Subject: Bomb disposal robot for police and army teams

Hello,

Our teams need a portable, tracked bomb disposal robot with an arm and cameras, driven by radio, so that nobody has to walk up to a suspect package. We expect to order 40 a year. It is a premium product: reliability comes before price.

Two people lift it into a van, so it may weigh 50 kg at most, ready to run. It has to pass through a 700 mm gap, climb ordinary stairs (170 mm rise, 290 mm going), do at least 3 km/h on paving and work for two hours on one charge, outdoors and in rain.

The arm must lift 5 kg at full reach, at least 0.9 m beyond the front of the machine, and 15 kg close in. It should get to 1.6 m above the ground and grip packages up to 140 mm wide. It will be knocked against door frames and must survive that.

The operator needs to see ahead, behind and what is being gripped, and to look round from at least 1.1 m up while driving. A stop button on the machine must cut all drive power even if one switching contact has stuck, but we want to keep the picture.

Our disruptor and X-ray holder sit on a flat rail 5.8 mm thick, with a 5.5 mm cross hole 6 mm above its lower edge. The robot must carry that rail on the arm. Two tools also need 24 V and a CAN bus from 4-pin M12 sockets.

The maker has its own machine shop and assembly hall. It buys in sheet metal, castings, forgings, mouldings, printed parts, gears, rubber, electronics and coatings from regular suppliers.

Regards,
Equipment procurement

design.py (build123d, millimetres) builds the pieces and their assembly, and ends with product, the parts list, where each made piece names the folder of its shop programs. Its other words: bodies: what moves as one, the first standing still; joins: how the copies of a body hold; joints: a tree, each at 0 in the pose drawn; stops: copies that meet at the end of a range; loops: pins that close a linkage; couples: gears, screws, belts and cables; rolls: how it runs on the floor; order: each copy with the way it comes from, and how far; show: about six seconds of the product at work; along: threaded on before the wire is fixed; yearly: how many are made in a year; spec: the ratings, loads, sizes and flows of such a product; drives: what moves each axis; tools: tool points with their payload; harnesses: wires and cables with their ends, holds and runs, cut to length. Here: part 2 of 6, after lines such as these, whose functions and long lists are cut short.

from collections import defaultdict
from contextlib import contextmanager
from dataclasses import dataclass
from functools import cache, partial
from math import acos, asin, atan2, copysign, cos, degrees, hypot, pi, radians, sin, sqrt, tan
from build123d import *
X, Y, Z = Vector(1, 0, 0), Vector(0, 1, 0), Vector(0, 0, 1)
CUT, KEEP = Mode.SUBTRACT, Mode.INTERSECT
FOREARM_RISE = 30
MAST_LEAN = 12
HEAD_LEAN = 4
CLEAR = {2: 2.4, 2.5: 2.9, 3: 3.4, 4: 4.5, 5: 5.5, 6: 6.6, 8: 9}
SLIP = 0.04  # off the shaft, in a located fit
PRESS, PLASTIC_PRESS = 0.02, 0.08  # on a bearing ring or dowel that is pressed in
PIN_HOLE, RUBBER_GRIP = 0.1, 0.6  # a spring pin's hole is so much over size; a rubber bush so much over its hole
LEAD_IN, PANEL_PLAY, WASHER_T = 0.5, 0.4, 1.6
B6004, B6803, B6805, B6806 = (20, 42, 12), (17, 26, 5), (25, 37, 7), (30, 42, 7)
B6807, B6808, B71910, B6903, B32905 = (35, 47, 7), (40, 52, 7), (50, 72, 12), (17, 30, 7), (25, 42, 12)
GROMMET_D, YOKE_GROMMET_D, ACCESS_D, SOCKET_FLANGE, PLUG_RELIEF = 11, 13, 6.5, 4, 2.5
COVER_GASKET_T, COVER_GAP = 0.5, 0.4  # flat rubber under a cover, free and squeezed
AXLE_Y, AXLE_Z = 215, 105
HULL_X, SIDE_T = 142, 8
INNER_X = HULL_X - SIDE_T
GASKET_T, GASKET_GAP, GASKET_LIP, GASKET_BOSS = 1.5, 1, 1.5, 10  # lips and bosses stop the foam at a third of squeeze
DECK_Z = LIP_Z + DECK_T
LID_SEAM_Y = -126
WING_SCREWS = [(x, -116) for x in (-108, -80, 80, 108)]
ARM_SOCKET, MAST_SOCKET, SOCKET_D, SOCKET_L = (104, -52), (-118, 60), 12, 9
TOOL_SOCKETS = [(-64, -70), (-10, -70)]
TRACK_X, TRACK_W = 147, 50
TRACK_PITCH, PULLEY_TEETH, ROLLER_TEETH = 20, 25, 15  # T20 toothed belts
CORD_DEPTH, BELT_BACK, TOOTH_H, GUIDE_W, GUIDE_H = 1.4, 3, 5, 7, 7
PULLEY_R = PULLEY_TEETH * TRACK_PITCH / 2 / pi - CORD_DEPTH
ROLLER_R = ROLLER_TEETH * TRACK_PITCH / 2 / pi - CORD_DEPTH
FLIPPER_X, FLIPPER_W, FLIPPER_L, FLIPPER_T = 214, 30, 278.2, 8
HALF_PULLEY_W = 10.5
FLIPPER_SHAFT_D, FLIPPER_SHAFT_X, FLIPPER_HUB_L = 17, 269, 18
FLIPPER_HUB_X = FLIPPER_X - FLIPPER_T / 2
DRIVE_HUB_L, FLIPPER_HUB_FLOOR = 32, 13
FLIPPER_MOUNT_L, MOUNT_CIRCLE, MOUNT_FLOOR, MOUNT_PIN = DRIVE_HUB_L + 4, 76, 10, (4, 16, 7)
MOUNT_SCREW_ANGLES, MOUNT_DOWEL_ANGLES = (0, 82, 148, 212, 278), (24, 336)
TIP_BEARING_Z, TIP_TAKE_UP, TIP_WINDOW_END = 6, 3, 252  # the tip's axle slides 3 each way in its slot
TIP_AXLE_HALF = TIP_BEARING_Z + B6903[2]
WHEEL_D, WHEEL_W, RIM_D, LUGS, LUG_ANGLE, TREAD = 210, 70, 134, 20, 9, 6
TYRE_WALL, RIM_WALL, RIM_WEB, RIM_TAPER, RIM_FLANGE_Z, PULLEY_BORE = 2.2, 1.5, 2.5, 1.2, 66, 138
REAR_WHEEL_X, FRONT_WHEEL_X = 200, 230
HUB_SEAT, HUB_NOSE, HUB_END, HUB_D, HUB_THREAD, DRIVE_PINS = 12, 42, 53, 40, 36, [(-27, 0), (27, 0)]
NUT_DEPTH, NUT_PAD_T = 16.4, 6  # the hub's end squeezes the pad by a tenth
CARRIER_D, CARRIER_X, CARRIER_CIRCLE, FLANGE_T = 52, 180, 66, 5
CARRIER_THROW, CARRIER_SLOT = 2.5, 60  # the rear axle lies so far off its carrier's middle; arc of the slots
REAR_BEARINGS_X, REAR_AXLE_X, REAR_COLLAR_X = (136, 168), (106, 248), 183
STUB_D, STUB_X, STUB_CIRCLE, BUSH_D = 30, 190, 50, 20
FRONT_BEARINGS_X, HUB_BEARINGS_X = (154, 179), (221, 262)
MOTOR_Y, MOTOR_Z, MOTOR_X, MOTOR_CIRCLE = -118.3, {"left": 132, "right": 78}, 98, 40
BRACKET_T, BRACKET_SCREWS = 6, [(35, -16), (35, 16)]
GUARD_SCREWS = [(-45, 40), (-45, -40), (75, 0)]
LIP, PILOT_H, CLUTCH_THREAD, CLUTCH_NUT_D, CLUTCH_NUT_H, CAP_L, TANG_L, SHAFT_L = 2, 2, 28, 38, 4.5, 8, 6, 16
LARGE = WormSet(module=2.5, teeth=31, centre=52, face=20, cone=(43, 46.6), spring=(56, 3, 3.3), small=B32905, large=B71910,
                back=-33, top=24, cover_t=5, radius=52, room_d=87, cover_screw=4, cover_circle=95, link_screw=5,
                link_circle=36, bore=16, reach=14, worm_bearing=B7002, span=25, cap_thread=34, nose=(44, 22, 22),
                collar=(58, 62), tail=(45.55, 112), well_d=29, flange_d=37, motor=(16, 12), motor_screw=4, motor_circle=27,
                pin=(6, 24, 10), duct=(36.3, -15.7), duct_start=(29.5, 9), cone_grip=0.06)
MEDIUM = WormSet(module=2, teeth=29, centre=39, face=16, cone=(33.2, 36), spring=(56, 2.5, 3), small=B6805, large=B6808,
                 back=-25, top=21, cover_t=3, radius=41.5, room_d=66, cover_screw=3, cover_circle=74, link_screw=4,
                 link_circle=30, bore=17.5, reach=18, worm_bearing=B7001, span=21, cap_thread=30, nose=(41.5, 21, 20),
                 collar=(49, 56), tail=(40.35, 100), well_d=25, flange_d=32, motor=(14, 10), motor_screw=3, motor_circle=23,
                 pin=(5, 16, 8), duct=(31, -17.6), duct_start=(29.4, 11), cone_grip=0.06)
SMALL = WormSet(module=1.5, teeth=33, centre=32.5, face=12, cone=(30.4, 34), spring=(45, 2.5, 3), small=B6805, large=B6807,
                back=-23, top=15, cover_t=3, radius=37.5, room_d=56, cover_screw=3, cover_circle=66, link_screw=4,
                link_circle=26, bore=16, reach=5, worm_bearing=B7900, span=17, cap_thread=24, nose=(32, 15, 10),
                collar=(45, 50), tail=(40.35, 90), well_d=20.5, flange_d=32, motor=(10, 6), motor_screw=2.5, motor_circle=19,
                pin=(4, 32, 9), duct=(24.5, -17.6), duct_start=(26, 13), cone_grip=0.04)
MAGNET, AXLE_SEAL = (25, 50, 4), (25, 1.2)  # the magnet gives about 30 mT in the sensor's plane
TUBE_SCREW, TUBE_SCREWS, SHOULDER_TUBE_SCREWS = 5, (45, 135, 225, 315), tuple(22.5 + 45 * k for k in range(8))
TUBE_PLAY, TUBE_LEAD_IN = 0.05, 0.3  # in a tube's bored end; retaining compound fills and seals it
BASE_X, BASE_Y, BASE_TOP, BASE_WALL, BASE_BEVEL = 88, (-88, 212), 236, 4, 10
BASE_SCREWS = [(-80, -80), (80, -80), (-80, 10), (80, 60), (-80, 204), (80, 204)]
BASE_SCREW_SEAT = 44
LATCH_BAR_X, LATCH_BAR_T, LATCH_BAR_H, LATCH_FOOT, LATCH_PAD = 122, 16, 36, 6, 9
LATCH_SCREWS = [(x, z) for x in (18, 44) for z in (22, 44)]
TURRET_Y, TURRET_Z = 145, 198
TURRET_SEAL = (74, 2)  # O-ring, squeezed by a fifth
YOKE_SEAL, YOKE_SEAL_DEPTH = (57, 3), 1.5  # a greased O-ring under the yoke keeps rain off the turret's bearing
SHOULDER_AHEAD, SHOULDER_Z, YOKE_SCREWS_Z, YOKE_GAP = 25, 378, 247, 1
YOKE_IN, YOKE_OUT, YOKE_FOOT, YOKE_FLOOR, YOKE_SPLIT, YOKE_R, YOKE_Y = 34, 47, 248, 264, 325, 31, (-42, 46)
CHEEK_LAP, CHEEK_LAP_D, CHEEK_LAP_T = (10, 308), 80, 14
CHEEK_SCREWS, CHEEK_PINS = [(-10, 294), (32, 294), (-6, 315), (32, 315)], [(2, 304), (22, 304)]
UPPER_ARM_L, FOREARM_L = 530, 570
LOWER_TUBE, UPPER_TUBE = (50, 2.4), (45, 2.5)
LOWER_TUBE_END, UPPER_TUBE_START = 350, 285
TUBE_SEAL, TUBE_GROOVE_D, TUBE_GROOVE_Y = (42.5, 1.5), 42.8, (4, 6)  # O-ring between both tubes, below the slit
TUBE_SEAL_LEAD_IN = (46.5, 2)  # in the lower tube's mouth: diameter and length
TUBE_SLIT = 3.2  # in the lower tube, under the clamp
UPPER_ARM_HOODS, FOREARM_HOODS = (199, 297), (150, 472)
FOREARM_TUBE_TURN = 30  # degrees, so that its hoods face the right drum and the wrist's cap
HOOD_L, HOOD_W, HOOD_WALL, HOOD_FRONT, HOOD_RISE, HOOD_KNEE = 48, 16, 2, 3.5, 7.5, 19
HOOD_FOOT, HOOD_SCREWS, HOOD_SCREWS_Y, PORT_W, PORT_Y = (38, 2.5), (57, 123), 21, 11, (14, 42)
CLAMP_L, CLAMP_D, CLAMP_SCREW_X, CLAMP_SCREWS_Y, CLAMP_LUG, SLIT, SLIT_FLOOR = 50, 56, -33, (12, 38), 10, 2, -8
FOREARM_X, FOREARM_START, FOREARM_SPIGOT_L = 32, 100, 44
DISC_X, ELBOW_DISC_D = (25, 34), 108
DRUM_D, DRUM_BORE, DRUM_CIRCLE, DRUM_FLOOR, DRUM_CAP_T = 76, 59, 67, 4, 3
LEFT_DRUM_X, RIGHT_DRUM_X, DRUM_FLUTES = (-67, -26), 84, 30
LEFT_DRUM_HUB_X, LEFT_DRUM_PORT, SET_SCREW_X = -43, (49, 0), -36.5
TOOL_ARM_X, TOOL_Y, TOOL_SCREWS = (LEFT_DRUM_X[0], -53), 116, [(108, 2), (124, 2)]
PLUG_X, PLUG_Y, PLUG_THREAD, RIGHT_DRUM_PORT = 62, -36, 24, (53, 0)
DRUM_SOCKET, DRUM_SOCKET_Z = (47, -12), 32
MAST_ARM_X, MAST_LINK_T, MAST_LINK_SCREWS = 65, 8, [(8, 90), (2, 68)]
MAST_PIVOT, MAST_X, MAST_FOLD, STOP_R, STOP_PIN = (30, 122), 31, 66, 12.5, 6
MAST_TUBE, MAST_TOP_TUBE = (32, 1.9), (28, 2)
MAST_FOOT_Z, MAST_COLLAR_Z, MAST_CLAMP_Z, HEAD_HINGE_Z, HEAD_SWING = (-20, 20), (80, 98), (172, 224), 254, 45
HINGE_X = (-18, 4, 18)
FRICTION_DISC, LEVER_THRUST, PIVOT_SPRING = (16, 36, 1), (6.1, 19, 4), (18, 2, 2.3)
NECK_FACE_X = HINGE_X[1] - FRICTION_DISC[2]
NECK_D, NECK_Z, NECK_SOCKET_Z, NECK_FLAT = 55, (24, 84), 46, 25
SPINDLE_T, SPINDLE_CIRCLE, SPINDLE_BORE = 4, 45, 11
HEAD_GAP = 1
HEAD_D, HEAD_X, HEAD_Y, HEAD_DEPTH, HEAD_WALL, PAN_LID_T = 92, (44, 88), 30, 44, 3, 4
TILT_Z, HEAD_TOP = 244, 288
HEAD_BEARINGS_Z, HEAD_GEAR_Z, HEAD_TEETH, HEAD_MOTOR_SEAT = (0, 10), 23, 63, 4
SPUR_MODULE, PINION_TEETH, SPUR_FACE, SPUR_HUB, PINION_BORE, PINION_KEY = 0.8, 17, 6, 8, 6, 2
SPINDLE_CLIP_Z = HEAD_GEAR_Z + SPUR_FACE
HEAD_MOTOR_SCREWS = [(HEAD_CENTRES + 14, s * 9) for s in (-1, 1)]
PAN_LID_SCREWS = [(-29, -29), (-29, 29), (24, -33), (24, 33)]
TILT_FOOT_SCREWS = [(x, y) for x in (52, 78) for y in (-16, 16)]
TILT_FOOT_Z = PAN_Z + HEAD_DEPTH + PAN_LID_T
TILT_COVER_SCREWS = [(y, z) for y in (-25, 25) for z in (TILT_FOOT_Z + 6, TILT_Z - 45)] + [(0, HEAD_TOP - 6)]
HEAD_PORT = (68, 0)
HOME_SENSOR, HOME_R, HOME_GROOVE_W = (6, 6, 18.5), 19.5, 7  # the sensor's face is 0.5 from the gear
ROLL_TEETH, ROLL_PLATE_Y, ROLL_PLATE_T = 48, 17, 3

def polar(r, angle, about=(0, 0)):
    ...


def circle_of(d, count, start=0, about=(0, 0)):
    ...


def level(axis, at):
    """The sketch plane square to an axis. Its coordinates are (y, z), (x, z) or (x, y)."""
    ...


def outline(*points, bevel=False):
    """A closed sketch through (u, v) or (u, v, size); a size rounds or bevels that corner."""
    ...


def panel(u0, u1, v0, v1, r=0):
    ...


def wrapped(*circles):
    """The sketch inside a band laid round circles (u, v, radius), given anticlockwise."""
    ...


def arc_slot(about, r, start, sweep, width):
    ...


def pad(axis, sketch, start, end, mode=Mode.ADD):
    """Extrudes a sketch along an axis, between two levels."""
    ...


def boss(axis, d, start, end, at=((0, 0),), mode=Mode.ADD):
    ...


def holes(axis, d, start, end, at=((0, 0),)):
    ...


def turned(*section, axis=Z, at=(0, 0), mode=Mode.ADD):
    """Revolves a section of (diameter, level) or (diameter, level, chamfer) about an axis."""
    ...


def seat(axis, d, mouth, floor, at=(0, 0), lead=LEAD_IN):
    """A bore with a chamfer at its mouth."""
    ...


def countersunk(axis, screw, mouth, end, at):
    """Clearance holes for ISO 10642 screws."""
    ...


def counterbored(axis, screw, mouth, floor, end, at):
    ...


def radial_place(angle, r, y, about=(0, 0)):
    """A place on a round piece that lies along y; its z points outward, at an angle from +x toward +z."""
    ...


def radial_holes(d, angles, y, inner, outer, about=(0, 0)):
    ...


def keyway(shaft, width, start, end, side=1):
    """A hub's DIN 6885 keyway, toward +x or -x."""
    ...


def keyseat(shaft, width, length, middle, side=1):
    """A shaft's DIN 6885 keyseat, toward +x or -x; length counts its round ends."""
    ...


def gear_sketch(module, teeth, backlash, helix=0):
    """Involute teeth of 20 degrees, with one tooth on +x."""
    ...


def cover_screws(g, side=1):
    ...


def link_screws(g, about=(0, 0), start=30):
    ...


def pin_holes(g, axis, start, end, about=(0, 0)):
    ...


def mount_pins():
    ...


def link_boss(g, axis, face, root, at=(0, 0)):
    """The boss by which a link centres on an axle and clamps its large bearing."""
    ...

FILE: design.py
def base_room():
    """The arm base's opening, which leaves a post at each of its screws."""
    x, post, y0, y1 = BASE_X - BASE_WALL, BASE_X - 15, BASE_Y[0] + BASE_WALL, BASE_Y[1] - BASE_WALL

    def bay(side, y):
        return [(side * x, y - side * 22, 9), (side * post, y - side * 8, 9), (side * post, y + side * 8, 9),
                (side * x, y + side * 22, 9)]

    left = LATCH_SCREWS[0][0] - 8
    return outline((-post + 8, y0, 9), (left - 12, y0, 9), (left, y0 + LATCH_PAD, 9), (post, y0 + LATCH_PAD, 9),
                   (x, y0 + 19, 9), *bay(1, BASE_SCREWS[3][1]), (x, y1 - 19, 9),
                   (post - 8, y1, 9), (-post + 8, y1, 9), (-x, y1 - 19, 9), *bay(-1, BASE_SCREWS[2][1]), (-x, y0 + 19, 9))


@cache
def make_base_gasket():
    """Between the arm base and the deck"""
    with BuildPart() as part:
        pad(Z, panel(-BASE_X, BASE_X, *BASE_Y, 1), 0, GASKET_T)
        pad(Z, base_room(), 0, GASKET_T, CUT)
        holes(Z, GASKET_BOSS + 0.4, 0, GASKET_T, BASE_SCREWS)
    return part.part


@cache
def make_arm_base():
    """z = 0 is the deck. The turret gear hangs from its roof.

    With its six screws and the latch bar's four undone from above, the arm lifts off and bares the fuses.
    """
    high, (rear, front), turret = BASE_TOP - DECK_Z, BASE_Y, [(0, TURRET_Y)]
    roof, gear, y0 = high - BASE_WALL, TURRET_Z + LARGE.outside - DECK_Z, rear + BASE_WALL
    with BuildPart() as part:
        pad(Y, outline((-BASE_X, GASKET_GAP), (BASE_X, GASKET_GAP), (BASE_X, high, BASE_BEVEL), (-BASE_X, high, BASE_BEVEL),
                       bevel=True), rear, front)
        pad(Z, base_room(), 0, gear - 5, CUT)
        pad(Z, panel(-72, 72, y0 + LATCH_PAD, TURRET_Y - 58, 14), 0, roof, CUT)
        pad(Z, panel(-72, 0, y0 + 2, 0, 14), 0, roof, CUT)
        pad(Z, panel(-72, -30, TURRET_Y - 80, TURRET_Y + 48, 9), 0, gear - 3, CUT)
        pad(Z, panel(-72, -32, TURRET_Y - 80, TURRET_Y - 46, 9), 0, roof, CUT)
        pad(Z, panel(56, 76, TURRET_Y - 54, TURRET_Y + 48, 9), 0, roof, CUT)
        holes(Z, 2 * LARGE.radius + 2.1, 0, gear, turret)
        holes(Z, TURRET_SEAL[0] + 2 * TURRET_SEAL[1], gear, gear + 0.8 * TURRET_SEAL[1], turret)
        holes(Z, LARGE.large[0] + 6, 0, high, turret)
        holes(Z, YOKE_SEAL[0] + 2 * YOKE_SEAL[1], high, high - YOKE_SEAL_DEPTH, turret)
        countersunk(Z, 4, high, gear, [(-u, TURRET_Y - v) for u, v in cover_screws(LARGE)])
        boss(Z, GASKET_BOSS, 0, GASKET_GAP, BASE_SCREWS)
        counterbored(Z, 6, high, BASE_SCREW_SEAT, 0, BASE_SCREWS)
        holes(Z, SOCKET_D, roof, high, TOOL_SOCKETS)
        holes(Y, 4, rear, rear + 9, LATCH_SCREWS)
    return part.part


@cache
def make_latch_bar():
    """z = 0 is the deck, y = 0 the arm base's back."""
    toe, tab = LID_SEAM_Y + 1 - BASE_Y[0], (LATCH_SCREWS[0][0] - 9, LATCH_SCREWS[-1][0] + 9)
    with BuildPart() as part:
        pad(X, outline((0, 0), (0, LATCH_BAR_H), (-LATCH_BAR_T, LATCH_BAR_H), (-LATCH_BAR_T, LATCH_FOOT),
                       (toe, LATCH_FOOT), (toe, 0)), -LATCH_BAR_X, LATCH_BAR_X)
        pad(Y, outline((tab[0] - 12, LATCH_BAR_H - 2), (tab[1] + 12, LATCH_BAR_H - 2), (tab[1] + 12, LATCH_BAR_H),
                       (tab[1], LATCH_BAR_H, 9), (tab[1], 52, 4), (tab[0], 52, 4), (tab[0], LATCH_BAR_H, 9),
                       (tab[0] - 12, LATCH_BAR_H)), -4, 0)
        for x0, x1 in ((-LATCH_BAR_X + 5, tab[0]), (tab[1], LATCH_BAR_X - 5)):
            pad(Y, panel(x0, x1, 4, LATCH_BAR_H - 4, 7), 0, 4 - LATCH_BAR_T, CUT)
        counterbored(Y, 4, -LATCH_BAR_T, -4, 0, LATCH_SCREWS)
        holes(Z, CLEAR[6], 0, LATCH_FOOT, [(x, y - BASE_Y[0]) for x, y in WING_SCREWS])
    return part.part


# ---------------------------------------------------------------- Running gear
# Round pieces of the axles lie along z, which counts from the robot's middle plane.


@cache
def make_motor_bracket():
    """z = 0 is the motor's face; its slots tension the belt"""
    leg = INNER_X - MOTOR_X
    with BuildPart() as part:
        pad(Z, outline((-27, -27, 14), (46, -27, 3), (46, 27, 3), (-27, 27, 14)), 0, leg)
        pad(Z, panel(-30, 24, -30, 30), BRACKET_T, leg, CUT)
        seat(Z, 26, 0, BRACKET_T)
        countersunk(Z, 5, BRACKET_T, 0, circle_of(MOTOR_CIRCLE, 4, 45))
        for x, y in BRACKET_SCREWS:
            pad(Z, wrapped((x - 2, y, 6.5), (x + 2, y, 6.5)), 0, leg - 12, CUT)
            pad(Z, wrapped((x - 2, y, CLEAR[6] / 2), (x + 2, y, CLEAR[6] / 2)), 0, leg, CUT)
    return part.part


def carrier_blank():
    flange, d = HULL_X + FLANGE_T, CARRIER_CIRCLE + 13
    with BuildPart() as part:
        turned((30, INNER_X), (CARRIER_D - SLIP, INNER_X, LEAD_IN), (CARRIER_D - SLIP, HULL_X), (d, HULL_X),
               (d, flange, LEAD_IN), (CARRIER_D, flange), (CARRIER_D, CARRIER_X, LEAD_IN), (30, CARRIER_X))
    return part.part


@cache
def make_rear_carrier():
    """An eccentric: turned with a pin spanner, it takes up 5 mm of the track's length"""
    (inner, outer), axle, blank = REAR_BEARINGS_X, (CARRIER_THROW, 0), carrier_blank()
    with BuildPart() as part:
        add(blank)
        holes(Z, 37, INNER_X, CARRIER_X, [axle])
        seat(Z, B6004[1] - PRESS, INNER_X, inner + B6004[2], axle)
        seat(Z, B6004[1] - PRESS, CARRIER_X, outer, axle)
        for angle in range(45, 360, 90):
            pad(Z, arc_slot((0, 0), CARRIER_CIRCLE / 2, angle - CARRIER_SLOT / 2, CARRIER_SLOT, 5.3),
                HULL_X, HULL_X + FLANGE_T, CUT)
        holes(Z, 4.2, HULL_X, HULL_X + FLANGE_T, circle_of(CARRIER_CIRCLE + 2, 4))
    return part.part


REAR_KEYS = {22: 120, 56: 214}  # length and middle


@cache
def make_rear_axle():
    d, (start, end) = B6004[0], REAR_AXLE_X
    with BuildPart() as part:
        turned((0, start), (d, start, LEAD_IN), (d, CARRIER_X), (25, CARRIER_X), (25, REAR_COLLAR_X),
               (d - SLIP, REAR_COLLAR_X), (d - SLIP, end, LEAD_IN), (0, end))
        holes(Z, 6, start, start + 18)
        holes(Z, 6, end, end - 18)
        for length, middle in REAR_KEYS.items():
            keyseat(d, 6, length, middle)
    return part.part


def tooth_gaps(r, teeth, start, end):
    """Gaps for the T20 belt, the first on +x."""
    root = r - TOOTH_H - 0.6
    gap = outline((root, -3.9, 3.1), (r + 1, -6.6), (r + 1, 6.6), (root, 3.9, 3.1))
    with BuildSketch() as sketch:
        with PolarLocations(0, teeth):
            add(gap)
    pad(Z, sketch.sketch, start, end, CUT)


def pulley_rim(end):
    """Section of a track pulley's rim, with the groove for the track's guide."""
    d, middle, half = 2 * PULLEY_R, TRACK_X + TRACK_W / 2, GUIDE_W / 2 + 0.5
    groove = d - 2 * GUIDE_H - 1
    return [(PULLEY_BORE, TRACK_X), (d, TRACK_X), (d, middle - half), (groove, middle - half), (groove, middle + half),
            (d, middle + half), (d, end), (PULLEY_BORE, end)]


@cache
def make_rear_pulley():
    end, web = TRACK_X + TRACK_W, (REAR_COLLAR_X, REAR_COLLAR_X + 5)
    with BuildPart() as part:
        turned((B6004[0], web[0], LEAD_IN), (PULLEY_BORE, web[0]), *pulley_rim(end), (PULLEY_BORE, web[1]), (36, web[1]),
               (36, end),
               (B6004[0], end, LEAD_IN))
        tooth_gaps(PULLEY_R, PULLEY_TEETH, TRACK_X, end)
        holes(Z, 42, *web, circle_of(88, 5, 36))
        keyway(B6004[0], 6, web[0], end)
    return part.part


@cache
def make_front_pulley():
    """It carries the track and the inner half of the flipper's belt. Its rib lies caught between its two bearings."""
    end = FLIPPER_X - FLIPPER_W / 2 + HALF_PULLEY_W
    (inner, outer), seat_d, width, web = FRONT_BEARINGS_X, B6806[1] - PLASTIC_PRESS, B6806[2], (176, 181)
    with BuildPart() as part:
        turned((seat_d, inner, LEAD_IN), (50, inner), (50, web[0]), (PULLEY_BORE, web[0]), *pulley_rim(end),
               (PULLEY_BORE, web[1]),
               (50, web[1]), (50, outer + width), (seat_d, outer + width, LEAD_IN), (seat_d, outer),
               (38, outer), (38, inner + width), (seat_d, inner + width))
        tooth_gaps(PULLEY_R, PULLEY_TEETH, TRACK_X, end)
        holes(Z, 34, *web, circle_of(93, 5, 36))
    return part.part


def hub_nose(wheel_x):
    """Section of the flange, pilot and thread that a wheel goes on."""
    return [(68, wheel_x + HUB_SEAT, LEAD_IN), (HUB_D, wheel_x + HUB_SEAT), (HUB_D, wheel_x + HUB_NOSE - 4, 1),
            (HUB_THREAD, wheel_x + HUB_NOSE - 4), (HUB_THREAD, wheel_x + HUB_END, 1)]


@cache
def make_rear_hub():
    start, end, face = TRACK_X + TRACK_W, REAR_AXLE_X[1] + 0.5, REAR_WHEEL_X + HUB_SEAT
    with BuildPart() as part:
        turned((B6004[0], start, LEAD_IN), (36, start), (36, face - 10), (68, face - 10), *hub_nose(REAR_WHEEL_X),
               (28, REAR_WHEEL_X + HUB_END), (28, end), (B6004[0], end))
        holes(Z, 6 + PIN_HOLE, face - 10, face, DRIVE_PINS)
        keyway(B6004[0], 6, start, end)
    return part.part


@cache
def make_front_hub():
    """The outer half of the flipper's belt turns it, and it turns the front wheel."""
    end, face = FLIPPER_X + FLIPPER_W / 2, FRONT_WHEEL_X + HUB_SEAT
    start, (inner, outer), seat_d, width = end - HALF_PULLEY_W, HUB_BEARINGS_X, B6903[1] - PRESS / 2, B6903[2]
    with BuildPart() as part:
        turned((seat_d, start, LEAD_IN), (2 * PULLEY_R, start), (2 * PULLEY_R, end), (68, end),
               *hub_nose(FRONT_WHEEL_X), (seat_d, FRONT_WHEEL_X + HUB_END, LEAD_IN), (seat_d, outer),
               (26, outer), (26, inner + width), (seat_d, inner + width))
        turned((42, start), (PULLEY_BORE, start), (PULLEY_BORE, end - 5), (42, end - 5), mode=CUT)
        tooth_gaps(PULLEY_R, PULLEY_TEETH, start, end)
        holes(Z, 32, start, end, circle_of(102, 8))
        holes(Z, 6 + PIN_HOLE, face - 10, face, DRIVE_PINS)
    return part.part


@cache
def make_front_stub():
    flange, groove = HULL_X + FLANGE_T, FRONT_BEARINGS_X[1] + B6806[2]
    with BuildPart() as part:
        turned((BUSH_D, INNER_X, LEAD_IN), (STUB_D - SLIP, INNER_X, LEAD_IN), (STUB_D - SLIP, HULL_X), (62, HULL_X),
               (62, flange, LEAD_IN), (33, flange), (33, FRONT_BEARINGS_X[0]), (STUB_D, FRONT_BEARINGS_X[0]),
               (STUB_D, groove), (28.6, groove), (28.6, groove + 1.6), (STUB_D, groove + 1.6),  # DIN 471 groove
               (STUB_D, STUB_X, LEAD_IN), (BUSH_D, STUB_X, LEAD_IN))
        holes(Z, CLEAR[5], HULL_X, flange, circle_of(STUB_CIRCLE, 4, 45))
    return part.part


FLIPPER_GEAR_X = INNER_X - FLIPPER_MOUNT_L - MEDIUM.outside
DRIVE_HUB_X = FLIPPER_GEAR_X + MEDIUM.seat + PILOT_H
ARM_KEY_X, DRIVE_KEY_X = FLIPPER_HUB_X - FLIPPER_HUB_L / 2, DRIVE_HUB_X + DRIVE_HUB_L / 2


@cache
def make_flipper_shaft():
    """Tempered stainless bar, with a pair of keys at each hub."""
    with BuildPart() as part:
        boss(Z, FLIPPER_SHAFT_D, -FLIPPER_SHAFT_X, FLIPPER_SHAFT_X)
        for s in (-1, 1):
            holes(Z, 6, s * FLIPPER_SHAFT_X, s * (FLIPPER_SHAFT_X - 18))
            for length, middle in ((FLIPPER_HUB_L, -ARM_KEY_X), (FLIPPER_HUB_L, ARM_KEY_X), (DRIVE_HUB_L, DRIVE_KEY_X)):
                keyseat(FLIPPER_SHAFT_D, 5, length + 5, middle, s)
    return part.part


def flipper_hub(length):
    bore = FLIPPER_SHAFT_D + SLIP
    with BuildPart() as part:
        turned((bore, 0, LEAD_IN), (42, 0, LEAD_IN), (42, length, LEAD_IN), (bore, length, LEAD_IN))
        counterbored(Z, 4, length, FLIPPER_HUB_FLOOR, 0, link_screws(MEDIUM))
        pin_holes(MEDIUM, Z, 0, 9)
        for s in (-1, 1):
            keyway(FLIPPER_SHAFT_D, 5, 0, length, s)
    return part.part


@cache
def make_flipper_hub():
    return flipper_hub(FLIPPER_HUB_L)


@cache
def make_flipper_drive_hub():
    """It carries both flippers' torque: 85 MPa on its keys at 110 N m"""
    return flipper_hub(DRIVE_HUB_L)


@cache
def make_flipper_gear_mount():
    """Four spring pins take the gear's torque into it, five M6 and two dowels on into the hull"""
    end = FLIPPER_MOUNT_L
    with BuildPart() as part:
        turned((64, 0, LEAD_IN), (86, 0, LEAD_IN), (86, end, LEAD_IN), (64, end, LEAD_IN))
        counterbored(Z, 3, end, MOUNT_FLOOR, 0, cover_screws(MEDIUM))
        holes(Z, MOUNT_PIN[0] + PIN_HOLE, 0, MOUNT_PIN[2], mount_pins())
        holes(Z, 6, end, end - 16, [polar(MOUNT_CIRCLE / 2, angle) for angle in MOUNT_SCREW_ANGLES])
        holes(Z, 6 - PRESS, end, end - 11, [polar(MOUNT_CIRCLE / 2, angle) for angle in MOUNT_DOWEL_ANGLES])
    return part.part


@cache
def make_flipper_arm():
    """A jack screw in its last window pushes the tip's axle along the slot, and so tensions the belt."""
    half, slot = FLIPPER_T / 2, B6903[0] / 2 + 0.15
    with BuildPart() as part:
        pad(Z, wrapped((0, 0, 62), (FLIPPER_L, 0, 26)), -half, half)
        for x0, x1, h0, h1 in ((34, 100, 46, 38), (110, 175, 36, 28), (185, TIP_WINDOW_END, 27, 18)):
            pad(Z, outline((x0, -h0, 8), (x1, -h1, 8), (x1, h1, 8), (x0, h0, 8)), -half, half, CUT)
        holes(Z, 26, -half, half, [polar(40, angle) for angle in (90, 150, 210, 270)])
        holes(Z, FLIPPER_SHAFT_D + 0.3, -half, half)
        holes(Z, 4, -half, half, link_screws(MEDIUM))
        pin_holes(MEDIUM, Z, -half, half)
        pad(Z, wrapped((FLIPPER_L - TIP_TAKE_UP, 0, slot), (FLIPPER_L + TIP_TAKE_UP, 0, slot)), -half, half, CUT)
        holes(X, 4, TIP_WINDOW_END, FLIPPER_L)
        holes(X, CLEAR[4], FLIPPER_L, FLIPPER_L + 27)  # lets the tap in
    return part.part


@cache
def make_tip_axle():
    """Its screw clamps both bearings and their spacers on the flipper's arm"""
    d, end = B6903[0], 0.5 - TIP_AXLE_HALF
    with BuildPart() as part:
        turned((0, end), (d, end, LEAD_IN), (d, TIP_AXLE_HALF), (d + 3, TIP_AXLE_HALF), (d + 3, FLIPPER_W / 2, LEAD_IN),
               (0, FLIPPER_W / 2))
        holes(Z, 6, end, end + 18)
    return part.part


@cache
def make_tip_roller():
    """One half, on a bearing of its own; z = 0 is the flipper's middle plane."""
    outer, seat_d = FLIPPER_W / 2, B6903[1] - PLASTIC_PRESS
    inner = outer - HALF_PULLEY_W
    with BuildPart() as part:
        turned((25, inner), (2 * ROLLER_R, inner), (2 * ROLLER_R, outer), (72, outer), (72, inner + 4.5), (42, inner + 4.5),
               (42, outer), (seat_d, outer, LEAD_IN), (seat_d, TIP_BEARING_Z), (25, TIP_BEARING_Z))
        tooth_gaps(ROLLER_R, ROLLER_TEETH, 0, outer)
    return part.part


@cache
def make_track_guard():
    """It keeps stones out of the track, and two rails on ribs back its runs; z = 0 is the hull's side"""
    half, end, wall, width, guide = PULLEY_R - GUIDE_H - 1.5, 165, 1.6, 52, TRACK_X + TRACK_W / 2 - HULL_X

    def plan(inset):
        with BuildSketch() as sketch:
            Rectangle(2 * (end - inset), 2 * (half - inset))
            with Locations((-AXLE_Y, 0), (AXLE_Y, 0)):
                Circle(PULLEY_R + 4 + inset, mode=CUT)
        return sketch.sketch

    with BuildPart() as part:
        pad(Z, panel(-end, end, -half, half), 0, width)
        pad(Z, plan(wall), 0, width - wall, CUT)
        for x in (-105, -45, 15, 75, 120):
            pad(Z, panel(x - wall / 2, x + wall / 2, -half, half), 0, width)
        for s in (-1, 1):
            pad(Z, panel(-end, end, s * half, s * (half - 12)), guide - 4, guide + 4)
        pad(Z, plan(0), 0, width, KEEP)
        boss(Z, 16, 0, width, GUARD_SCREWS)
        counterbored(Z, 5, width, 5, 0, GUARD_SCREWS)
    return part.part


@cache
def make_wheel_rim():
    """z = 0 is the wheel's inner side. Its hub has a lobe for each drive pin"""
    small, large, web, top = RIM_D - RIM_TAPER - 0.2, RIM_D - 0.2, HUB_NOSE - RIM_WEB, RIM_FLANGE_Z + 2
    inside, hub = small - 2 * RIM_WALL, HUB_D / 2 + 2.5
    with BuildPart() as part:
        turned((0, 4), (small, 4), (large, RIM_FLANGE_Z), (large + 8, RIM_FLANGE_Z), (large + 8, top, LEAD_IN), (0, top))
        holes(Z, inside, 4, web)
        holes(Z, inside + RIM_TAPER / 2, HUB_NOSE, top)
        for point in DRIVE_PINS:
            pad(Z, wrapped((0, 0, hub), (*point, 6)), HUB_SEAT, web)
        seat(Z, HUB_D + 0.2, HUB_SEAT, HUB_NOSE)
        holes(Z, CLEAR[6], HUB_SEAT, HUB_NOSE, DRIVE_PINS)
        holes(Z, 28, web, HUB_NOSE, circle_of(92, 6, 30))
    return part.part


def tyre_cells():
    """The cored cells of the airless tyre, open to its inner side"""
    inner, outer, half = RIM_D / 2 + TYRE_WALL, WHEEL_D / 2 - TREAD - TYRE_WALL, 180 / LUGS
    low, high = (half - degrees(TYRE_WALL / 2 / r) for r in (inner, outer))
    mouth = outline(*[polar(r, angle) for r, angle in ((inner, -low), (outer, -high), (outer, high), (inner, low))])
    with BuildPart() as cell:
        extrude(level(Z, -WHEEL_W / 2) * mouth, amount=WHEEL_W - 7, taper=0.6)
        fillet([edge for edge in cell.edges() if edge.length > WHEEL_W / 2], 1.5)
    with BuildPart() as part:
        with PolarLocations(0, LUGS):
            add(cell.part)
    return part.part


def tyre_body():
    """z = 0 is the tyre's middle plane."""
    half, carcass = WHEEL_W / 2, WHEEL_D / 2 - TREAD
    section = outline(((RIM_D - RIM_TAPER) / 2, -half + 4), (RIM_D / 2 + 5, -half + 4), (RIM_D / 2 + 14, -half, 8),
                      (carcass, -half, 13), (carcass, half, 13), (RIM_D / 2 + 14, half, 8), (RIM_D / 2 + 5, half - 4),
                      (RIM_D / 2, half - 4))
    lug = outline((carcass - 9, 0), (WHEEL_D / 2, 0), (WHEEL_D / 2, 16), (WHEEL_D / 2 - 1.5, 17),
                  (WHEEL_D / 2 - 4, half - 1, 8), (carcass - 9, half - 1))
    block = revolve(Plane.XZ * lug, Axis.Z, LUG_ANGLE)
    with BuildPart() as part:
        revolve(Plane.XZ * section, Axis.Z)
        with PolarLocations(0, LUGS, -LUG_ANGLE / 2):
            add([block, Rot(0, 0, 180 / LUGS) * block.mirror(Plane.XY)])
    return part.part


@cache
def make_tyre():
    body, cells = tyre_body(), tyre_cells()
    with BuildPart() as part:
        add(body)
        add(cells, mode=CUT)
    return part.part


@cache
def make_wheel_nut():
    """A fluted cap nut, turned by hand. The rubber pad in it keeps it from working loose."""
    with BuildPart() as part:
        turned((HUB_THREAD, 0), (58, 0, LEAD_IN), (58, 20, 2), (0, 20), (0, NUT_DEPTH), (HUB_THREAD, NUT_DEPTH))
        holes(Z, 16, 0, 20, circle_of(65, 6))
    return part.part


@cache
def make_nut_pad():
    with BuildPart() as part:
        boss(Z, HUB_THREAD - 2, 0, NUT_PAD_T)
        holes(Z, 16, 0, NUT_PAD_T)
    return part.part


# ---------------------------------------------------------------- Shoulder, upper arm and elbow


def yoke_side():
    """Side view of the yoke; y = 0 is the turret's axis."""
    return wrapped((YOKE_Y[0] + 4, YOKE_FOOT - 10, 4), (YOKE_Y[1] - 4, YOKE_FOOT - 10, 4),
                   (SHOULDER_AHEAD, SHOULDER_Z, YOKE_R))

@cache
def make_yoke():
    top, axis, face = SHOULDER_Z + YOKE_R + 1, (SHOULDER_AHEAD, SHOULDER_Z), TURRET_Z + LARGE.seat
    knee = YOKE_FOOT + 22
    with BuildPart() as part:
        pad(Y, outline((-YOKE_OUT, top), (-YOKE_OUT, knee, 30), (-33, YOKE_FOOT), (33, YOKE_FOOT), (YOKE_OUT, knee, 30),
                       (YOKE_OUT, YOKE_SPLIT), (YOKE_IN, YOKE_SPLIT), (YOKE_IN, YOKE_FLOOR, 22),
                       (-YOKE_IN, YOKE_FLOOR, 22), (-YOKE_IN, top)), -60, 70)
        pad(X, yoke_side(), -YOKE_OUT, YOKE_OUT, KEEP)
        boss(Z, 64, BASE_TOP + YOKE_GAP, YOKE_FOOT)
        link_boss(LARGE, Z, face, BASE_TOP + YOKE_GAP)
        counterbored(Z, 5, YOKE_FLOOR + 20, YOKE_SCREWS_Z, face, link_screws(LARGE))
        pin_holes(LARGE, Z, face, face + 17)
        seat(X, LARGE.large[0] + 4, -YOKE_IN, -YOKE_IN - PILOT_H, axis)
        pin_holes(LARGE, X, -YOKE_IN, -YOKE_OUT, axis)
        holes(X, CLEAR[5], -YOKE_OUT, -YOKE_IN, link_screws(LARGE, axis))
        holes(X, 10.5, -YOKE_OUT, 3 - YOKE_OUT, link_screws(LARGE, axis))
        holes(X, YOKE_GROMMET_D, -YOKE_OUT, -YOKE_IN, [axis])
        pad(X, outline((-20, 286, 7), (38, 286, 7), (40, 342, 7), (-4, 342, 7)), -YOKE_OUT, -YOKE_OUT + 5, CUT)
        holes(X, 5, YOKE_IN, YOKE_OUT, CHEEK_SCREWS)
        holes(X, 6 + PIN_HOLE, YOKE_IN, YOKE_OUT, CHEEK_PINS)
    return part.part


@cache
def make_shoulder_spacer():
    """Between the shoulder's axle and the yoke; z = 0 bears on the large bearing."""
    d, length = LARGE.large[0] + 4 - SLIP, YOKE_IN + PILOT_H - LARGE.seat
    with BuildPart() as part:
        turned((LARGE.bore, PILOT_H, 1), (LARGE.large[0] + SLIP, PILOT_H), (LARGE.large[0] + SLIP, 0, 0.3), (d, 0),
               (d, length, LEAD_IN), (LARGE.bore, length, 1))
        holes(Z, CLEAR[5], 0, length, link_screws(LARGE))
        pin_holes(LARGE, Z, 0, length)
    return part.part


@cache
def make_yoke_cheek():
    axis, outer = (SHOULDER_AHEAD, SHOULDER_Z), YOKE_OUT + CHEEK_LAP_T
    with BuildPart() as part:
        pad(X, yoke_side(), YOKE_IN, YOKE_OUT)
        pad(X, panel(-60, 70, 0, YOKE_SPLIT + 0.5), YOKE_IN, YOKE_OUT, CUT)
        turned((0, YOKE_OUT), (CHEEK_LAP_D, YOKE_OUT), (CHEEK_LAP_D, outer, 3), (0, outer), axis=X, at=CHEEK_LAP)
        holes(X, MAGNET[1] + 2, YOKE_IN, YOKE_IN + MAGNET[2], [axis])
        seat(X, 28, YOKE_OUT, YOKE_IN, axis)
        counterbored(X, 5, outer, YOKE_OUT + 8, YOKE_OUT, CHEEK_SCREWS)
        holes(X, 6 + PIN_HOLE, YOKE_OUT, outer, CHEEK_PINS)
    return part.part


def tube(size, length):
    turned((size[0] - 2 * size[1], 0), (size[0], 0), (size[0], length), (size[0] - 2 * size[1], length), axis=Y)


def tube_socket(g, mouth, depth, turn=0):
    """A tube's end, bored for a spigot, with the holes of its screws; depth counts along y."""
    seat(Y, g.tail[0] + TUBE_PLAY, mouth, mouth + depth, lead=TUBE_LEAD_IN)
    radial_holes(CLEAR[TUBE_SCREW], [angle - turn for angle in g.tube_screws], mouth + copysign(TUBE_SCREW_INSET, depth), 15, 30)


LOWER_TUBE_L = LOWER_TUBE_END - LARGE.collar[1]
UPPER_TUBE_L = UPPER_ARM_L - MEDIUM.collar[1] - UPPER_TUBE_START
FOREARM_TUBE_L = FOREARM_L - SMALL.collar[1] - FOREARM_START
TUBE_SCREW_INSET = LARGE.tube_screws_y - LARGE.collar[1]
LOWER_SOCKET = (LARGE, 0, LARGE.tail[1] - LARGE.collar[1] + 1)
UPPER_SOCKET = (MEDIUM, UPPER_TUBE_L, MEDIUM.collar[1] - MEDIUM.tail[1] - 1)
FOREARM_SOCKETS = [(SMALL, 0, FOREARM_SPIGOT_L + 1), (SMALL, FOREARM_TUBE_L, SMALL.collar[1] - SMALL.tail[1] - 1)]


def hood_places(hoods, start=0):
    """Both hoods of a tube that begins at start: on its axis at the hood's mouth, y toward the tail and z outward."""
    return [Pos(0, y - start, 0) * Rot(0, 180, 0) * Rot(0, 0, turn) for y, turn in zip(hoods, (0, 180))]


def cable_ports(size, hoods, start):
    """The slots under a tube's hoods, and the tapped holes beside them."""
    slot, r = wrapped((0, PORT_Y[0] + PORT_W / 2, PORT_W / 2), (0, PORT_Y[1] - PORT_W / 2, PORT_W / 2)), size[0] / 2
    for at in hood_places(hoods, start):
        extrude(at * slot, amount=r + 1, dir=at.z_axis.direction, mode=CUT)
        with Locations(*[at * radial_place(angle, r - size[1] / 2, HOOD_SCREWS_Y) for angle in HOOD_SCREWS]):
            Cylinder(3 / 2, 2 * size[1], mode=CUT)


def hood_arch(r, inset, front):
    """A hood's outside or, inset by its wall, the room in it. Its roof falls toward the tail."""
    half, axis = HOOD_W / 2 - inset, r + HOOD_RISE
    tail, high = HOOD_L - 1 - 2 * inset, axis + half + 1
    with BuildPart(mode=Mode.PRIVATE) as part:
        pad(Y, wrapped((0, 0, half), (0, axis, half)), front, HOOD_L)
        pad(X, outline((-1, 0), (tail, 0), (tail, r + HOOD_FOOT[1] + 0.5 - inset / 2), (HOOD_KNEE - inset / 2, high, 20),
                       (-1, high)), -HOOD_W, HOOD_W, KEEP)
    return part.part


def cable_hood(size):
    """It leads the cable flat into a tube, and carries the grommet that seals and grips it"""
    r, (width, thick) = size[0] / 2, HOOD_FOOT
    arch, room = hood_arch(r, 0, 0), hood_arch(r, HOOD_WALL, HOOD_FRONT)
    with BuildPart() as part:
        boss(Y, 2 * (r + thick), 0, HOOD_L)
        pad(Z, outline((-HOOD_W / 2 - 3, 0, 3), (HOOD_W / 2 + 3, 0, 3), (width / 2 + 2, HOOD_SCREWS_Y, 12),
                       (HOOD_W / 2 + 3, HOOD_L, 3), (-HOOD_W / 2 - 3, HOOD_L, 3), (-width / 2 - 2, HOOD_SCREWS_Y, 12)),
            r * sin(radians(HOOD_SCREWS[0] - 13)), 2 * r, KEEP)
        add(arch)
        add(room, mode=CUT)
        holes(Y, size[0], 0, HOOD_L)
        holes(Y, GROMMET_D, 0, HOOD_FRONT, [(0, r + HOOD_RISE)])
        radial_holes(CLEAR[3], HOOD_SCREWS, HOOD_SCREWS_Y, r - 1, r + thick + 1)
    return part.part


@cache
def make_upper_arm_hood():
    return cable_hood(LOWER_TUBE)


@cache
def make_forearm_hood():
    return cable_hood(UPPER_TUBE)


@cache
def make_lower_arm_tube():
    with BuildPart() as part:
        tube(LOWER_TUBE, LOWER_TUBE_L)
        tube_socket(*LOWER_SOCKET)
        mouth, lead = TUBE_SEAL_LEAD_IN
        turned((0, LOWER_TUBE_L), (mouth, LOWER_TUBE_L), (LOWER_TUBE[0] - 2 * LOWER_TUBE[1], LOWER_TUBE_L - lead),
               (0, LOWER_TUBE_L - lead), axis=Y, mode=CUT)
        cable_ports(LOWER_TUBE, UPPER_ARM_HOODS, LARGE.collar[1])
        pad(X, wrapped((LOWER_TUBE_L - CLAMP_L, 0, TUBE_SLIT / 2), (LOWER_TUBE_L + 2, 0, TUBE_SLIT / 2)), -30, 0, CUT)
    return part.part


@cache
def make_upper_arm_tube():
    with BuildPart() as part:
        tube(UPPER_TUBE, UPPER_TUBE_L)
        tube_socket(*UPPER_SOCKET)
        near, far = TUBE_GROOVE_Y
        turned((TUBE_GROOVE_D, near), (UPPER_TUBE[0] + 1, near), (UPPER_TUBE[0] + 1, far), (TUBE_GROOVE_D, far), axis=Y, mode=CUT)
    return part.part


@cache
def make_forearm_tube():
    with BuildPart() as part:
        tube(UPPER_TUBE, FOREARM_TUBE_L)
        for end in FOREARM_SOCKETS:
            tube_socket(*end, FOREARM_TUBE_TURN)
        cable_ports(UPPER_TUBE, FOREARM_HOODS, FOREARM_START)
    return part.part


def clamp_sketch(d, screw_x, lug):
    """A disc with a lug toward -x."""
    with BuildSketch() as sketch:
        Circle(d / 2)
        with Locations(((screw_x - 6) / 2, 0)):
            RectangleRounded(6 - screw_x, 2 * lug, 2)
        fillet([v for v in sketch.vertices() if abs(hypot(v.X, v.Y) - d / 2) < 0.01 and v.X < 0 and v.Y], 5.5)
    return sketch.sketch


def clamp_slit(screw, screw_x, lug, levels, start, end):
    """The slit through a lug, and the holes of the screws that draw it shut from -y."""
    at = [(screw_x, z) for z in levels]
    pad(Z, panel(screw_x - 8, SLIT_FLOOR, -SLIT / 2, SLIT / 2), start, end, CUT)
    counterbored(Y, screw, -40, -lug + 2, 0, at)
    holes(Y, screw, 0, 40, at)


@cache
def make_arm_clamp():
    with BuildPart() as part:
        pad(Z, clamp_sketch(CLAMP_D, CLAMP_SCREW_X, CLAMP_LUG), 0, CLAMP_L)
        seat(Z, LOWER_TUBE[0], 0, CLAMP_L)
        clamp_slit(5, CLAMP_SCREW_X, CLAMP_LUG, CLAMP_SCREWS_Y, 0, CLAMP_L)
    return part.part


@cache
def make_forearm_root():
    """The elbow's disc, a flat neck that passes the housing, and the spigot in the forearm's tube."""
    z, spigot, neck_end = SMALL.centre, SMALL.tail[0], FOREARM_START - 12
    end, axis = FOREARM_START + FOREARM_SPIGOT_L, (FOREARM_X, SMALL.centre)
    with BuildPart() as part:
        pad(X, wrapped((0, 0, ELBOW_DISC_D / 2), (neck_end, z, 23)), *DISC_X)
        pad(X, outline((46, z - 17, 9), (neck_end, z - 22.6), (neck_end, z + 22.6), (22, z + 17, 5)),
            DISC_X[1], DISC_X[1] + 10)
        pad(X, panel(neck_end, end, -60, 60), 0, 60, CUT)
        turned((0, neck_end), (UPPER_TUBE[0], neck_end), (UPPER_TUBE[0], FOREARM_START), (spigot, FOREARM_START),
               (spigot, end, 1), (28, end), (28, FOREARM_START - 4), (0, FOREARM_START - 4), axis=Y, at=axis)
        link_boss(MEDIUM, X, MEDIUM.seat, DISC_X[0])
        holes(X, CLEAR[4], 0, DISC_X[1], link_screws(MEDIUM))
        pin_holes(MEDIUM, X, 0, DISC_X[1])
        holes(X, MEDIUM.bore, 0, DISC_X[1])
        radial_holes(TUBE_SCREW, TUBE_SCREWS, FOREARM_START + TUBE_SCREW_INSET, 12, 22, axis)
    return part.part


def drum_screws():
    return circle_of(DRUM_CIRCLE, 3, 60)


@cache
def make_right_drum():
    """Drawn upright, with the arm that carries the mast."""
    r, start = DRUM_D / 2, DISC_X[1]
    with BuildPart() as part:
        boss(X, DRUM_D, start, RIGHT_DRUM_X)
        pad(X, wrapped((0, 0, r), (*MAST_LINK_SCREWS[0], 18)), MAST_ARM_X, RIGHT_DRUM_X)
        holes(X, DRUM_BORE, start + DRUM_FLOOR, RIGHT_DRUM_X)
        holes(X, MEDIUM.bore, start, RIGHT_DRUM_X)
        holes(X, 4.4, start, start + 3.5, circle_of(DRUM_D + 1, DRUM_FLUTES))
        holes(X, CLEAR[4], start, RIGHT_DRUM_X, link_screws(MEDIUM, start=30 + FOREARM_RISE))
        holes(X, 3, RIGHT_DRUM_X, RIGHT_DRUM_X - 9, drum_screws())
        holes(X, CLEAR[6], MAST_ARM_X, RIGHT_DRUM_X, MAST_LINK_SCREWS[:1])
        counterbored(X, 6, RIGHT_DRUM_X, MAST_ARM_X + 13, MAST_ARM_X, MAST_LINK_SCREWS[1:])
        pad(X, wrapped((-8, 49, 7.5), (16, 49, 7.5)), MAST_ARM_X + 4, RIGHT_DRUM_X, CUT)
        holes(Y, 41, -r, PLUG_Y, [(PLUG_X, 0)])
        holes(Y, PLUG_THREAD, -r, 0, [(PLUG_X, 0)])
        holes(Y, GROMMET_D, 0, r + 5, [RIGHT_DRUM_PORT])
        holes(Z, 18, DRUM_SOCKET_Z, r, [DRUM_SOCKET])
        holes(Z, SOCKET_D, 0, r, [DRUM_SOCKET])
    return part.part


@cache
def make_left_drum():
    """With the arm that carries the tool clamp. The arm's cable enters through a duct in that arm."""
    outer, inner = LEFT_DRUM_X
    with BuildPart() as part:
        boss(X, DRUM_D, outer, inner)
        pad(X, wrapped((0, 0, DRUM_D / 2), (TOOL_Y + 4, 2, 14)), *TOOL_ARM_X)
        holes(X, DRUM_BORE, outer, LEFT_DRUM_HUB_X)
        holes(X, MAGNET[1] + 2, inner, inner - MAGNET[2])
        seat(X, MEDIUM.small[0] + SLIP, inner - MAGNET[2], LEFT_DRUM_HUB_X)
        pad(X, wrapped((0, 0, 6), (*LEFT_DRUM_PORT, 6)), outer, TOOL_ARM_X[1] - 2, CUT)
        pad(X, wrapped((70, 1, 12), (88, 1.5, 10)), TOOL_ARM_X[0] + 3, TOOL_ARM_X[1], CUT)
        holes(X, 3, outer, outer + 9, drum_screws())
        holes(X, CLEAR[5], *TOOL_ARM_X, TOOL_SCREWS)
        # An M8 screw enters the axle's wall as a pin, and an M6 takes up its play
        holes(Z, 8, -26, 0, [(SET_SCREW_X, 0)])
        holes(Z, CLEAR[8], -DRUM_D / 2, -26, [(SET_SCREW_X, 0)])
        holes(Y, 6, 0, 24, [(SET_SCREW_X, 0)])
        holes(Y, CLEAR[6], 24, DRUM_D / 2, [(SET_SCREW_X, 0)])
    return part.part


@cache
def make_drum_cap():
    with BuildPart() as part:
        boss(Z, DRUM_D, 0, DRUM_CAP_T)
        countersunk(Z, 3, DRUM_CAP_T, 0, drum_screws())
    return part.part


@cache
def make_drum_gasket():
    with BuildPart() as part:
        boss(Z, DRUM_D, 0, COVER_GASKET_T)
        holes(Z, DRUM_BORE, 0, COVER_GASKET_T)
        holes(Z, CLEAR[3], 0, COVER_GASKET_T, drum_screws())
    return part.part


def screw_plug(thread, head, high, length):
    with BuildPart() as part:
        turned((0, high), (head, high, 1.5), (head, 0), (thread - 2.4, 0), (thread - 2.4, -PLUG_RELIEF),
               (thread, -PLUG_RELIEF), (thread, -length, LEAD_IN), (0, -length))
        holes(Z, 3.2, high, high - 3, circle_of(head / 2, 2))
    return part.part


@cache
def make_drum_plug():
    return screw_plug(PLUG_THREAD, 40, 8, 8)


@cache
def make_tool_clamp():
    """A slotted block that takes the rail of a disruptor or an X-ray holder; a screw through the rail takes the recoil."""
    start = TOOL_ARM_X[1]
    with BuildPart() as part:
        pad(X, panel(TOOL_Y - 17, TOOL_Y + 17, -14, 22, 6), start, start + 28)
        pad(Y, panel(start + 8, start + 14, 10, 30), TOOL_Y - 20, TOOL_Y + 20, CUT)
        holes(X, 5, start, start + 15, TOOL_SCREWS)
        holes(X, 5, start, start + 8, [(TOOL_Y, 16)])
        holes(X, CLEAR[5], start + 14, start + 28, [(TOOL_Y, 16)])
    return part.part


# ---------------------------------------------------------------- Mast and head


@cache
def make_friction_disc():
    """The lining of the mast's hinge and of the head's; the stop pin takes it round"""
    bore, d, thick = FRICTION_DISC
    with BuildPart() as part:
        turned((bore, 0), (d, 0), (d, thick), (bore, thick))
        holes(Z, STOP_PIN + 0.1, 0, thick, [(0, STOP_R)])
    return part.part


@cache
def make_mast_link():
    """A spring washer presses the mast's foot on it with 7 kN: the hinge holds 33 N m anywhere, and folds by hand."""
    inner = MAST_ARM_X - MAST_LINK_T
    with BuildPart() as part:
        pad(X, wrapped((*MAST_LINK_SCREWS[1], 12), (*MAST_PIVOT, 20)), inner, MAST_ARM_X)
        holes(X, 6, inner, MAST_ARM_X, MAST_LINK_SCREWS)
        holes(X, 8.2, inner, MAST_ARM_X, [MAST_PIVOT])
        pad(X, arc_slot(MAST_PIVOT, STOP_R, 90 + MAST_LEAN - MAST_FOLD, MAST_FOLD, STOP_PIN + 0.2), inner, inner + 5, CUT)
    return part.part


MAST_FOOT_X = MAST_ARM_X - MAST_LINK_T - FRICTION_DISC[2] - MAST_X
MAST_SCREW_X, MAST_LUG, MAST_FOOT_SCREWS = -25, 8, (-10, 10)


@cache
def make_mast_foot():
    """A split socket of 32; its origin is on the pivot."""
    low, high = MAST_FOOT_Z
    with BuildPart() as part:
        pad(Z, outline((MAST_FOOT_X, -20, 3), (MAST_FOOT_X, 20, 3), (-13, 20, 16), (-20, MAST_LUG, 6),
                       (MAST_SCREW_X - 6, MAST_LUG, 2), (MAST_SCREW_X - 6, -MAST_LUG, 2), (-20, -MAST_LUG, 6),
                       (-13, -20, 16)), low, high)
        seat(Z, MAST_TUBE[0], high, low)
        clamp_slit(4, MAST_SCREW_X, MAST_LUG, MAST_FOOT_SCREWS, low, high)
        holes(X, 8, 0, MAST_FOOT_X)
        holes(X, STOP_PIN - PRESS, 0, MAST_FOOT_X, [(0, STOP_R)])
    return part.part


@cache
def make_lower_mast_tube():
    length = MAST_COLLAR_Z[1] - MAST_FOOT_Z[0]
    with BuildPart() as part:
        tube(MAST_TUBE, length)
        pad(X, wrapped((length - 22, 0, 1.6), (length + 2, 0, 1.6)), -20, 0, CUT)
    return part.part


MAST_TOP_TUBE_L = 180


@cache
def make_upper_mast_tube():
    with BuildPart() as part:
        tube(MAST_TOP_TUBE, MAST_TOP_TUBE_L)
    return part.part


@cache
def make_mast_collar():
    length = MAST_COLLAR_Z[1] - MAST_COLLAR_Z[0]
    with BuildPart() as part:
        pad(Z, clamp_sketch(38, MAST_SCREW_X, MAST_LUG), 0, length)
        seat(Z, MAST_TUBE[0], 0, length)
        clamp_slit(4, MAST_SCREW_X, MAST_LUG, (length / 2,), 0, length)
    return part.part


@cache
def make_mast_top():
    """Clamped on the mast; its ear carries the head. Its origin is on the head's hinge."""
    low, high = (z - HEAD_HINGE_Z for z in MAST_CLAMP_Z)
    ear = HINGE_X[2]
    with BuildPart() as part:
        pad(Z, outline((ear, -18, 6), (ear, 18, 6), (-12, 18, 15), (-19, MAST_LUG, 6), (MAST_SCREW_X - 6, MAST_LUG, 2),
                       (MAST_SCREW_X - 6, -MAST_LUG, 2), (-19, -MAST_LUG, 6), (-12, -18, 15)), low, 18)
        pad(X, outline((-18, low), (18, low), (18, 18, 18), (-18, 18, 18)), -40, ear, KEEP)
        pad(X, panel(-20, 20, high, 20), -40, HINGE_X[1], CUT)
        pad(X, panel(-20, 20, low + 30, 20), -40, -18, CUT)
        seat(Z, MAST_TOP_TUBE[0], low, high - 6)
        clamp_slit(4, MAST_SCREW_X, MAST_LUG, (low + 15,), low, high)
        holes(X, 6.2, HINGE_X[1], ear)
        pad(X, arc_slot((0, 0), STOP_R, 270 + HEAD_LEAN - HEAD_SWING, 2 * HEAD_SWING, STOP_PIN + 0.2),
            HINGE_X[1], HINGE_X[1] + 5, CUT)
    return part.part


def spindle_screws(turn=0):
    return circle_of(SPINDLE_CIRCLE, 4, 45 + turn)


@cache
def make_neck():
    """Its origin is on the head's hinge."""
    (low, high), ear = NECK_Z, (HINGE_X[0], NECK_FACE_X)
    with BuildPart() as part:
        boss(Z, NECK_D, low, high)
        pad(X, outline((-20, low), (-20, -22, 20), (20, -22, 20), (20, low)), *ear)
        seat(Z, 36, high, low + 5)
        holes(Z, 3, high, high - 9, spindle_screws())
        holes(Y, 19, -NECK_D, -NECK_FLAT, [(0, NECK_SOCKET_Z)])
        holes(Y, SOCKET_D, -NECK_D, 0, [(0, NECK_SOCKET_Z)])
        holes(X, 6, *ear)
        holes(X, STOP_PIN - PRESS, *ear, [(0, -STOP_R)])
    return part.part


@cache
def make_head_spindle():
    """z = 0 is the outer face of the case that turns on it"""
    back, d = -HEAD_GAP - SPINDLE_T, B6803[0]
    groove, end = SPINDLE_CLIP_Z, SPINDLE_CLIP_Z + 2.5
    with BuildPart() as part:
        turned((SPINDLE_BORE, back - PILOT_H, 1), (36 - SLIP, back - PILOT_H, LEAD_IN), (36 - SLIP, back), (NECK_D, back),
               (NECK_D, -HEAD_GAP, LEAD_IN), (d + 2.5, -HEAD_GAP), (d + 2.5, 0), (d, 0),
               (d, groove), (16.2, groove), (16.2, groove + 1.1), (d, groove + 1.1),  # DIN 471 groove
               (d, end, 0.3), (SPINDLE_BORE, end, 1))
        countersunk(Z, 3, -HEAD_GAP, back, spindle_screws())
        holes(Y, 4.05, 0, d, [(0, HEAD_GEAR_Z + SPUR_SCREW_Z)])  # the gear's screw enters it as a pin
    return part.part


def spur_blank(teeth, bore, hub=None):
    tip = SPUR_MODULE * (teeth + 2)
    back = [(bore, -SPUR_HUB, 0.3), (bore + 3, -SPUR_HUB), (hub, -SPUR_HUB + 1), (hub, 0)] if hub else [(bore, 0, 0.3)]
    with BuildPart() as part:
        turned(*back, (tip, 0), (tip, SPUR_FACE), (bore, SPUR_FACE, 0.3))
    return part.part


def spur_gear(teeth, bore, hub=None):
    """A gear with a hub has a set screw in it."""
    blank = spur_blank(teeth, bore, hub)
    with BuildPart() as part:
        add(blank)
        pad(Z, gear_sketch(SPUR_MODULE, teeth, SPUR_BACKLASH), -SPUR_HUB, SPUR_FACE, KEEP)
        if hub:
            holes(Y, 4, 0, hub, [(0, SPUR_SCREW_Z)])
    return part.part


SPUR_BACKLASH, SPUR_SCREW_Z = 0.1, -3.5
HEAD_GEAR, ROLL_GEAR, PINION = (HEAD_TEETH, B6803[0] + SLIP, 29), (ROLL_TEETH, B6806[0] + SLIP, 36), (PINION_TEETH, PINION_BORE)


@cache
def make_head_gear():
    """The home sensor reads its half-turn groove: which side of zero the axis stands, and zero at the groove's end."""
    gear = spur_gear(*HEAD_GEAR)
    with BuildPart() as part:
        add(gear)
        pad(Z, arc_slot((0, 0), HOME_R, 10, 160, HOME_GROOVE_W), 0, 2.5, CUT)
    return part.part


@cache
def make_roll_gear():
    """Its second set screw enters a hole in the barrel, as a pin."""
    gear = spur_gear(*ROLL_GEAR)
    with BuildPart() as part:
        add(gear)
        holes(Y, 4, 0, -ROLL_GEAR[2], [(0, SPUR_SCREW_Z)])
    return part.part


@cache
def make_pinion():
    gear = spur_gear(*PINION)
    with BuildPart() as part:
        add(gear)
        keyway(PINION_BORE, PINION_KEY, 0, SPUR_FACE)
    return part.part


def head_bearing_boss(axis, face, at=(0, 0)):
    """The seats of a spindle's two bearings, in a wall whose outer face is given."""
    (_, d, width), inner = B6803, face + HEAD_BEARINGS_Z[1]
    boss(axis, d + 6, face, inner + width, [at])
    holes(axis, d - 3, face, inner, [at])
    seat(axis, d - PRESS, face, face + width, at)
    seat(axis, d - PRESS, inner + width, inner, at)


def pan_plan():
    r, end = HEAD_D / 2, HEAD_X[1] + 2
    return outline((-r, -r, r), (22, -r, r), (42, -HEAD_Y, 12), (end, -HEAD_Y, 3), (end, HEAD_Y, 3), (42, HEAD_Y, 12),
                   (22, r, r), (-r, r, r))


@cache
def make_pan_case():
    side, end = HEAD_Y - HEAD_WALL, HEAD_X[1] - 1
    half = [(-42, -11, 8), (-11, -42, 8), (9, -42, 8), (22, -side + 2, 8), (44, -side, 8), (end, -side, 7)]
    with BuildPart() as part:
        pad(Z, pan_plan(), 0, HEAD_DEPTH)
        pad(Z, panel(NECK_D / 2 + 2.5, HEAD_X[1] + 2, -HEAD_Y, HEAD_Y, 3), -16, 0)
        pad(Z, panel(NECK_D / 2 + 5.5, HEAD_X[1] - 1, -side, side, 7), -16, -2, CUT)
        pad(Z, outline(*half, *[(x, -y, r) for x, y, r in half[::-1]]), HEAD_MOTOR_SEAT, HEAD_DEPTH, CUT)
        head_bearing_boss(Z, 0)
        holes(Y, ACCESS_D, 20, HEAD_D, [(0, HEAD_GEAR_Z + SPUR_SCREW_Z)])
        holes(Z, 3, -2, HEAD_MOTOR_SEAT, HEAD_MOTOR_SCREWS)
        holes(Z, 3, HEAD_DEPTH, HEAD_DEPTH - 9, PAN_LID_SCREWS)
    return part.part


@cache
def make_pan_lid():
    with BuildPart() as part:
        pad(Z, pan_plan(), 0, PAN_LID_T)
        countersunk(Z, 3, PAN_LID_T, 0, PAN_LID_SCREWS)
        countersunk(Z, 3, 0, PAN_LID_T, TILT_FOOT_SCREWS)
        holes(Z, 16, 0, PAN_LID_T, [HEAD_PORT])
    return part.part


def tilt_side():
    return outline((-HEAD_Y, TILT_FOOT_Z), (HEAD_Y, TILT_FOOT_Z), (HEAD_Y, HEAD_TOP - 24, 3), (13, HEAD_TOP, 3),
                   (-13, HEAD_TOP, 3), (-HEAD_Y, HEAD_TOP - 24, 3))


def tilt_room():
    side, waist = HEAD_Y - HEAD_WALL, TILT_COVER_SCREWS[1][1]
    half = [(19, TILT_FOOT_Z + 10, 7), (side, TILT_FOOT_Z + 20, 7), (side, waist - 14, 7), (20, waist - 5, 7),
            (20, waist + 5, 7), (side + 0.5, waist + 14, 7), (side + 0.5, HEAD_TOP - 13, 20)]
    return outline(*half, *[(-y, z, r) for y, z, r in half[::-1]])


@cache
def make_tilt_case():
    """In the head's frame."""
    inner, outer = HEAD_X
    with BuildPart() as part:
        pad(X, tilt_side(), inner, outer)
        pad(X, tilt_room(), inner + HEAD_MOTOR_SEAT, outer, CUT)
        head_bearing_boss(X, inner, (0, TILT_Z))
        holes(Y, ACCESS_D, 20, HEAD_D, [(inner + HEAD_GEAR_Z + SPUR_SCREW_Z, TILT_Z)])
        holes(X, 3, inner, inner + HEAD_MOTOR_SEAT, [(v, TILT_Z - u) for u, v in HEAD_MOTOR_SCREWS])
        holes(X, 3, outer, outer - 9, TILT_COVER_SCREWS)
        holes(Z, 3, TILT_FOOT_Z, TILT_FOOT_Z + 11, TILT_FOOT_SCREWS)
        holes(Z, 16, TILT_FOOT_Z, TILT_FOOT_Z + 11, [HEAD_PORT])
    return part.part
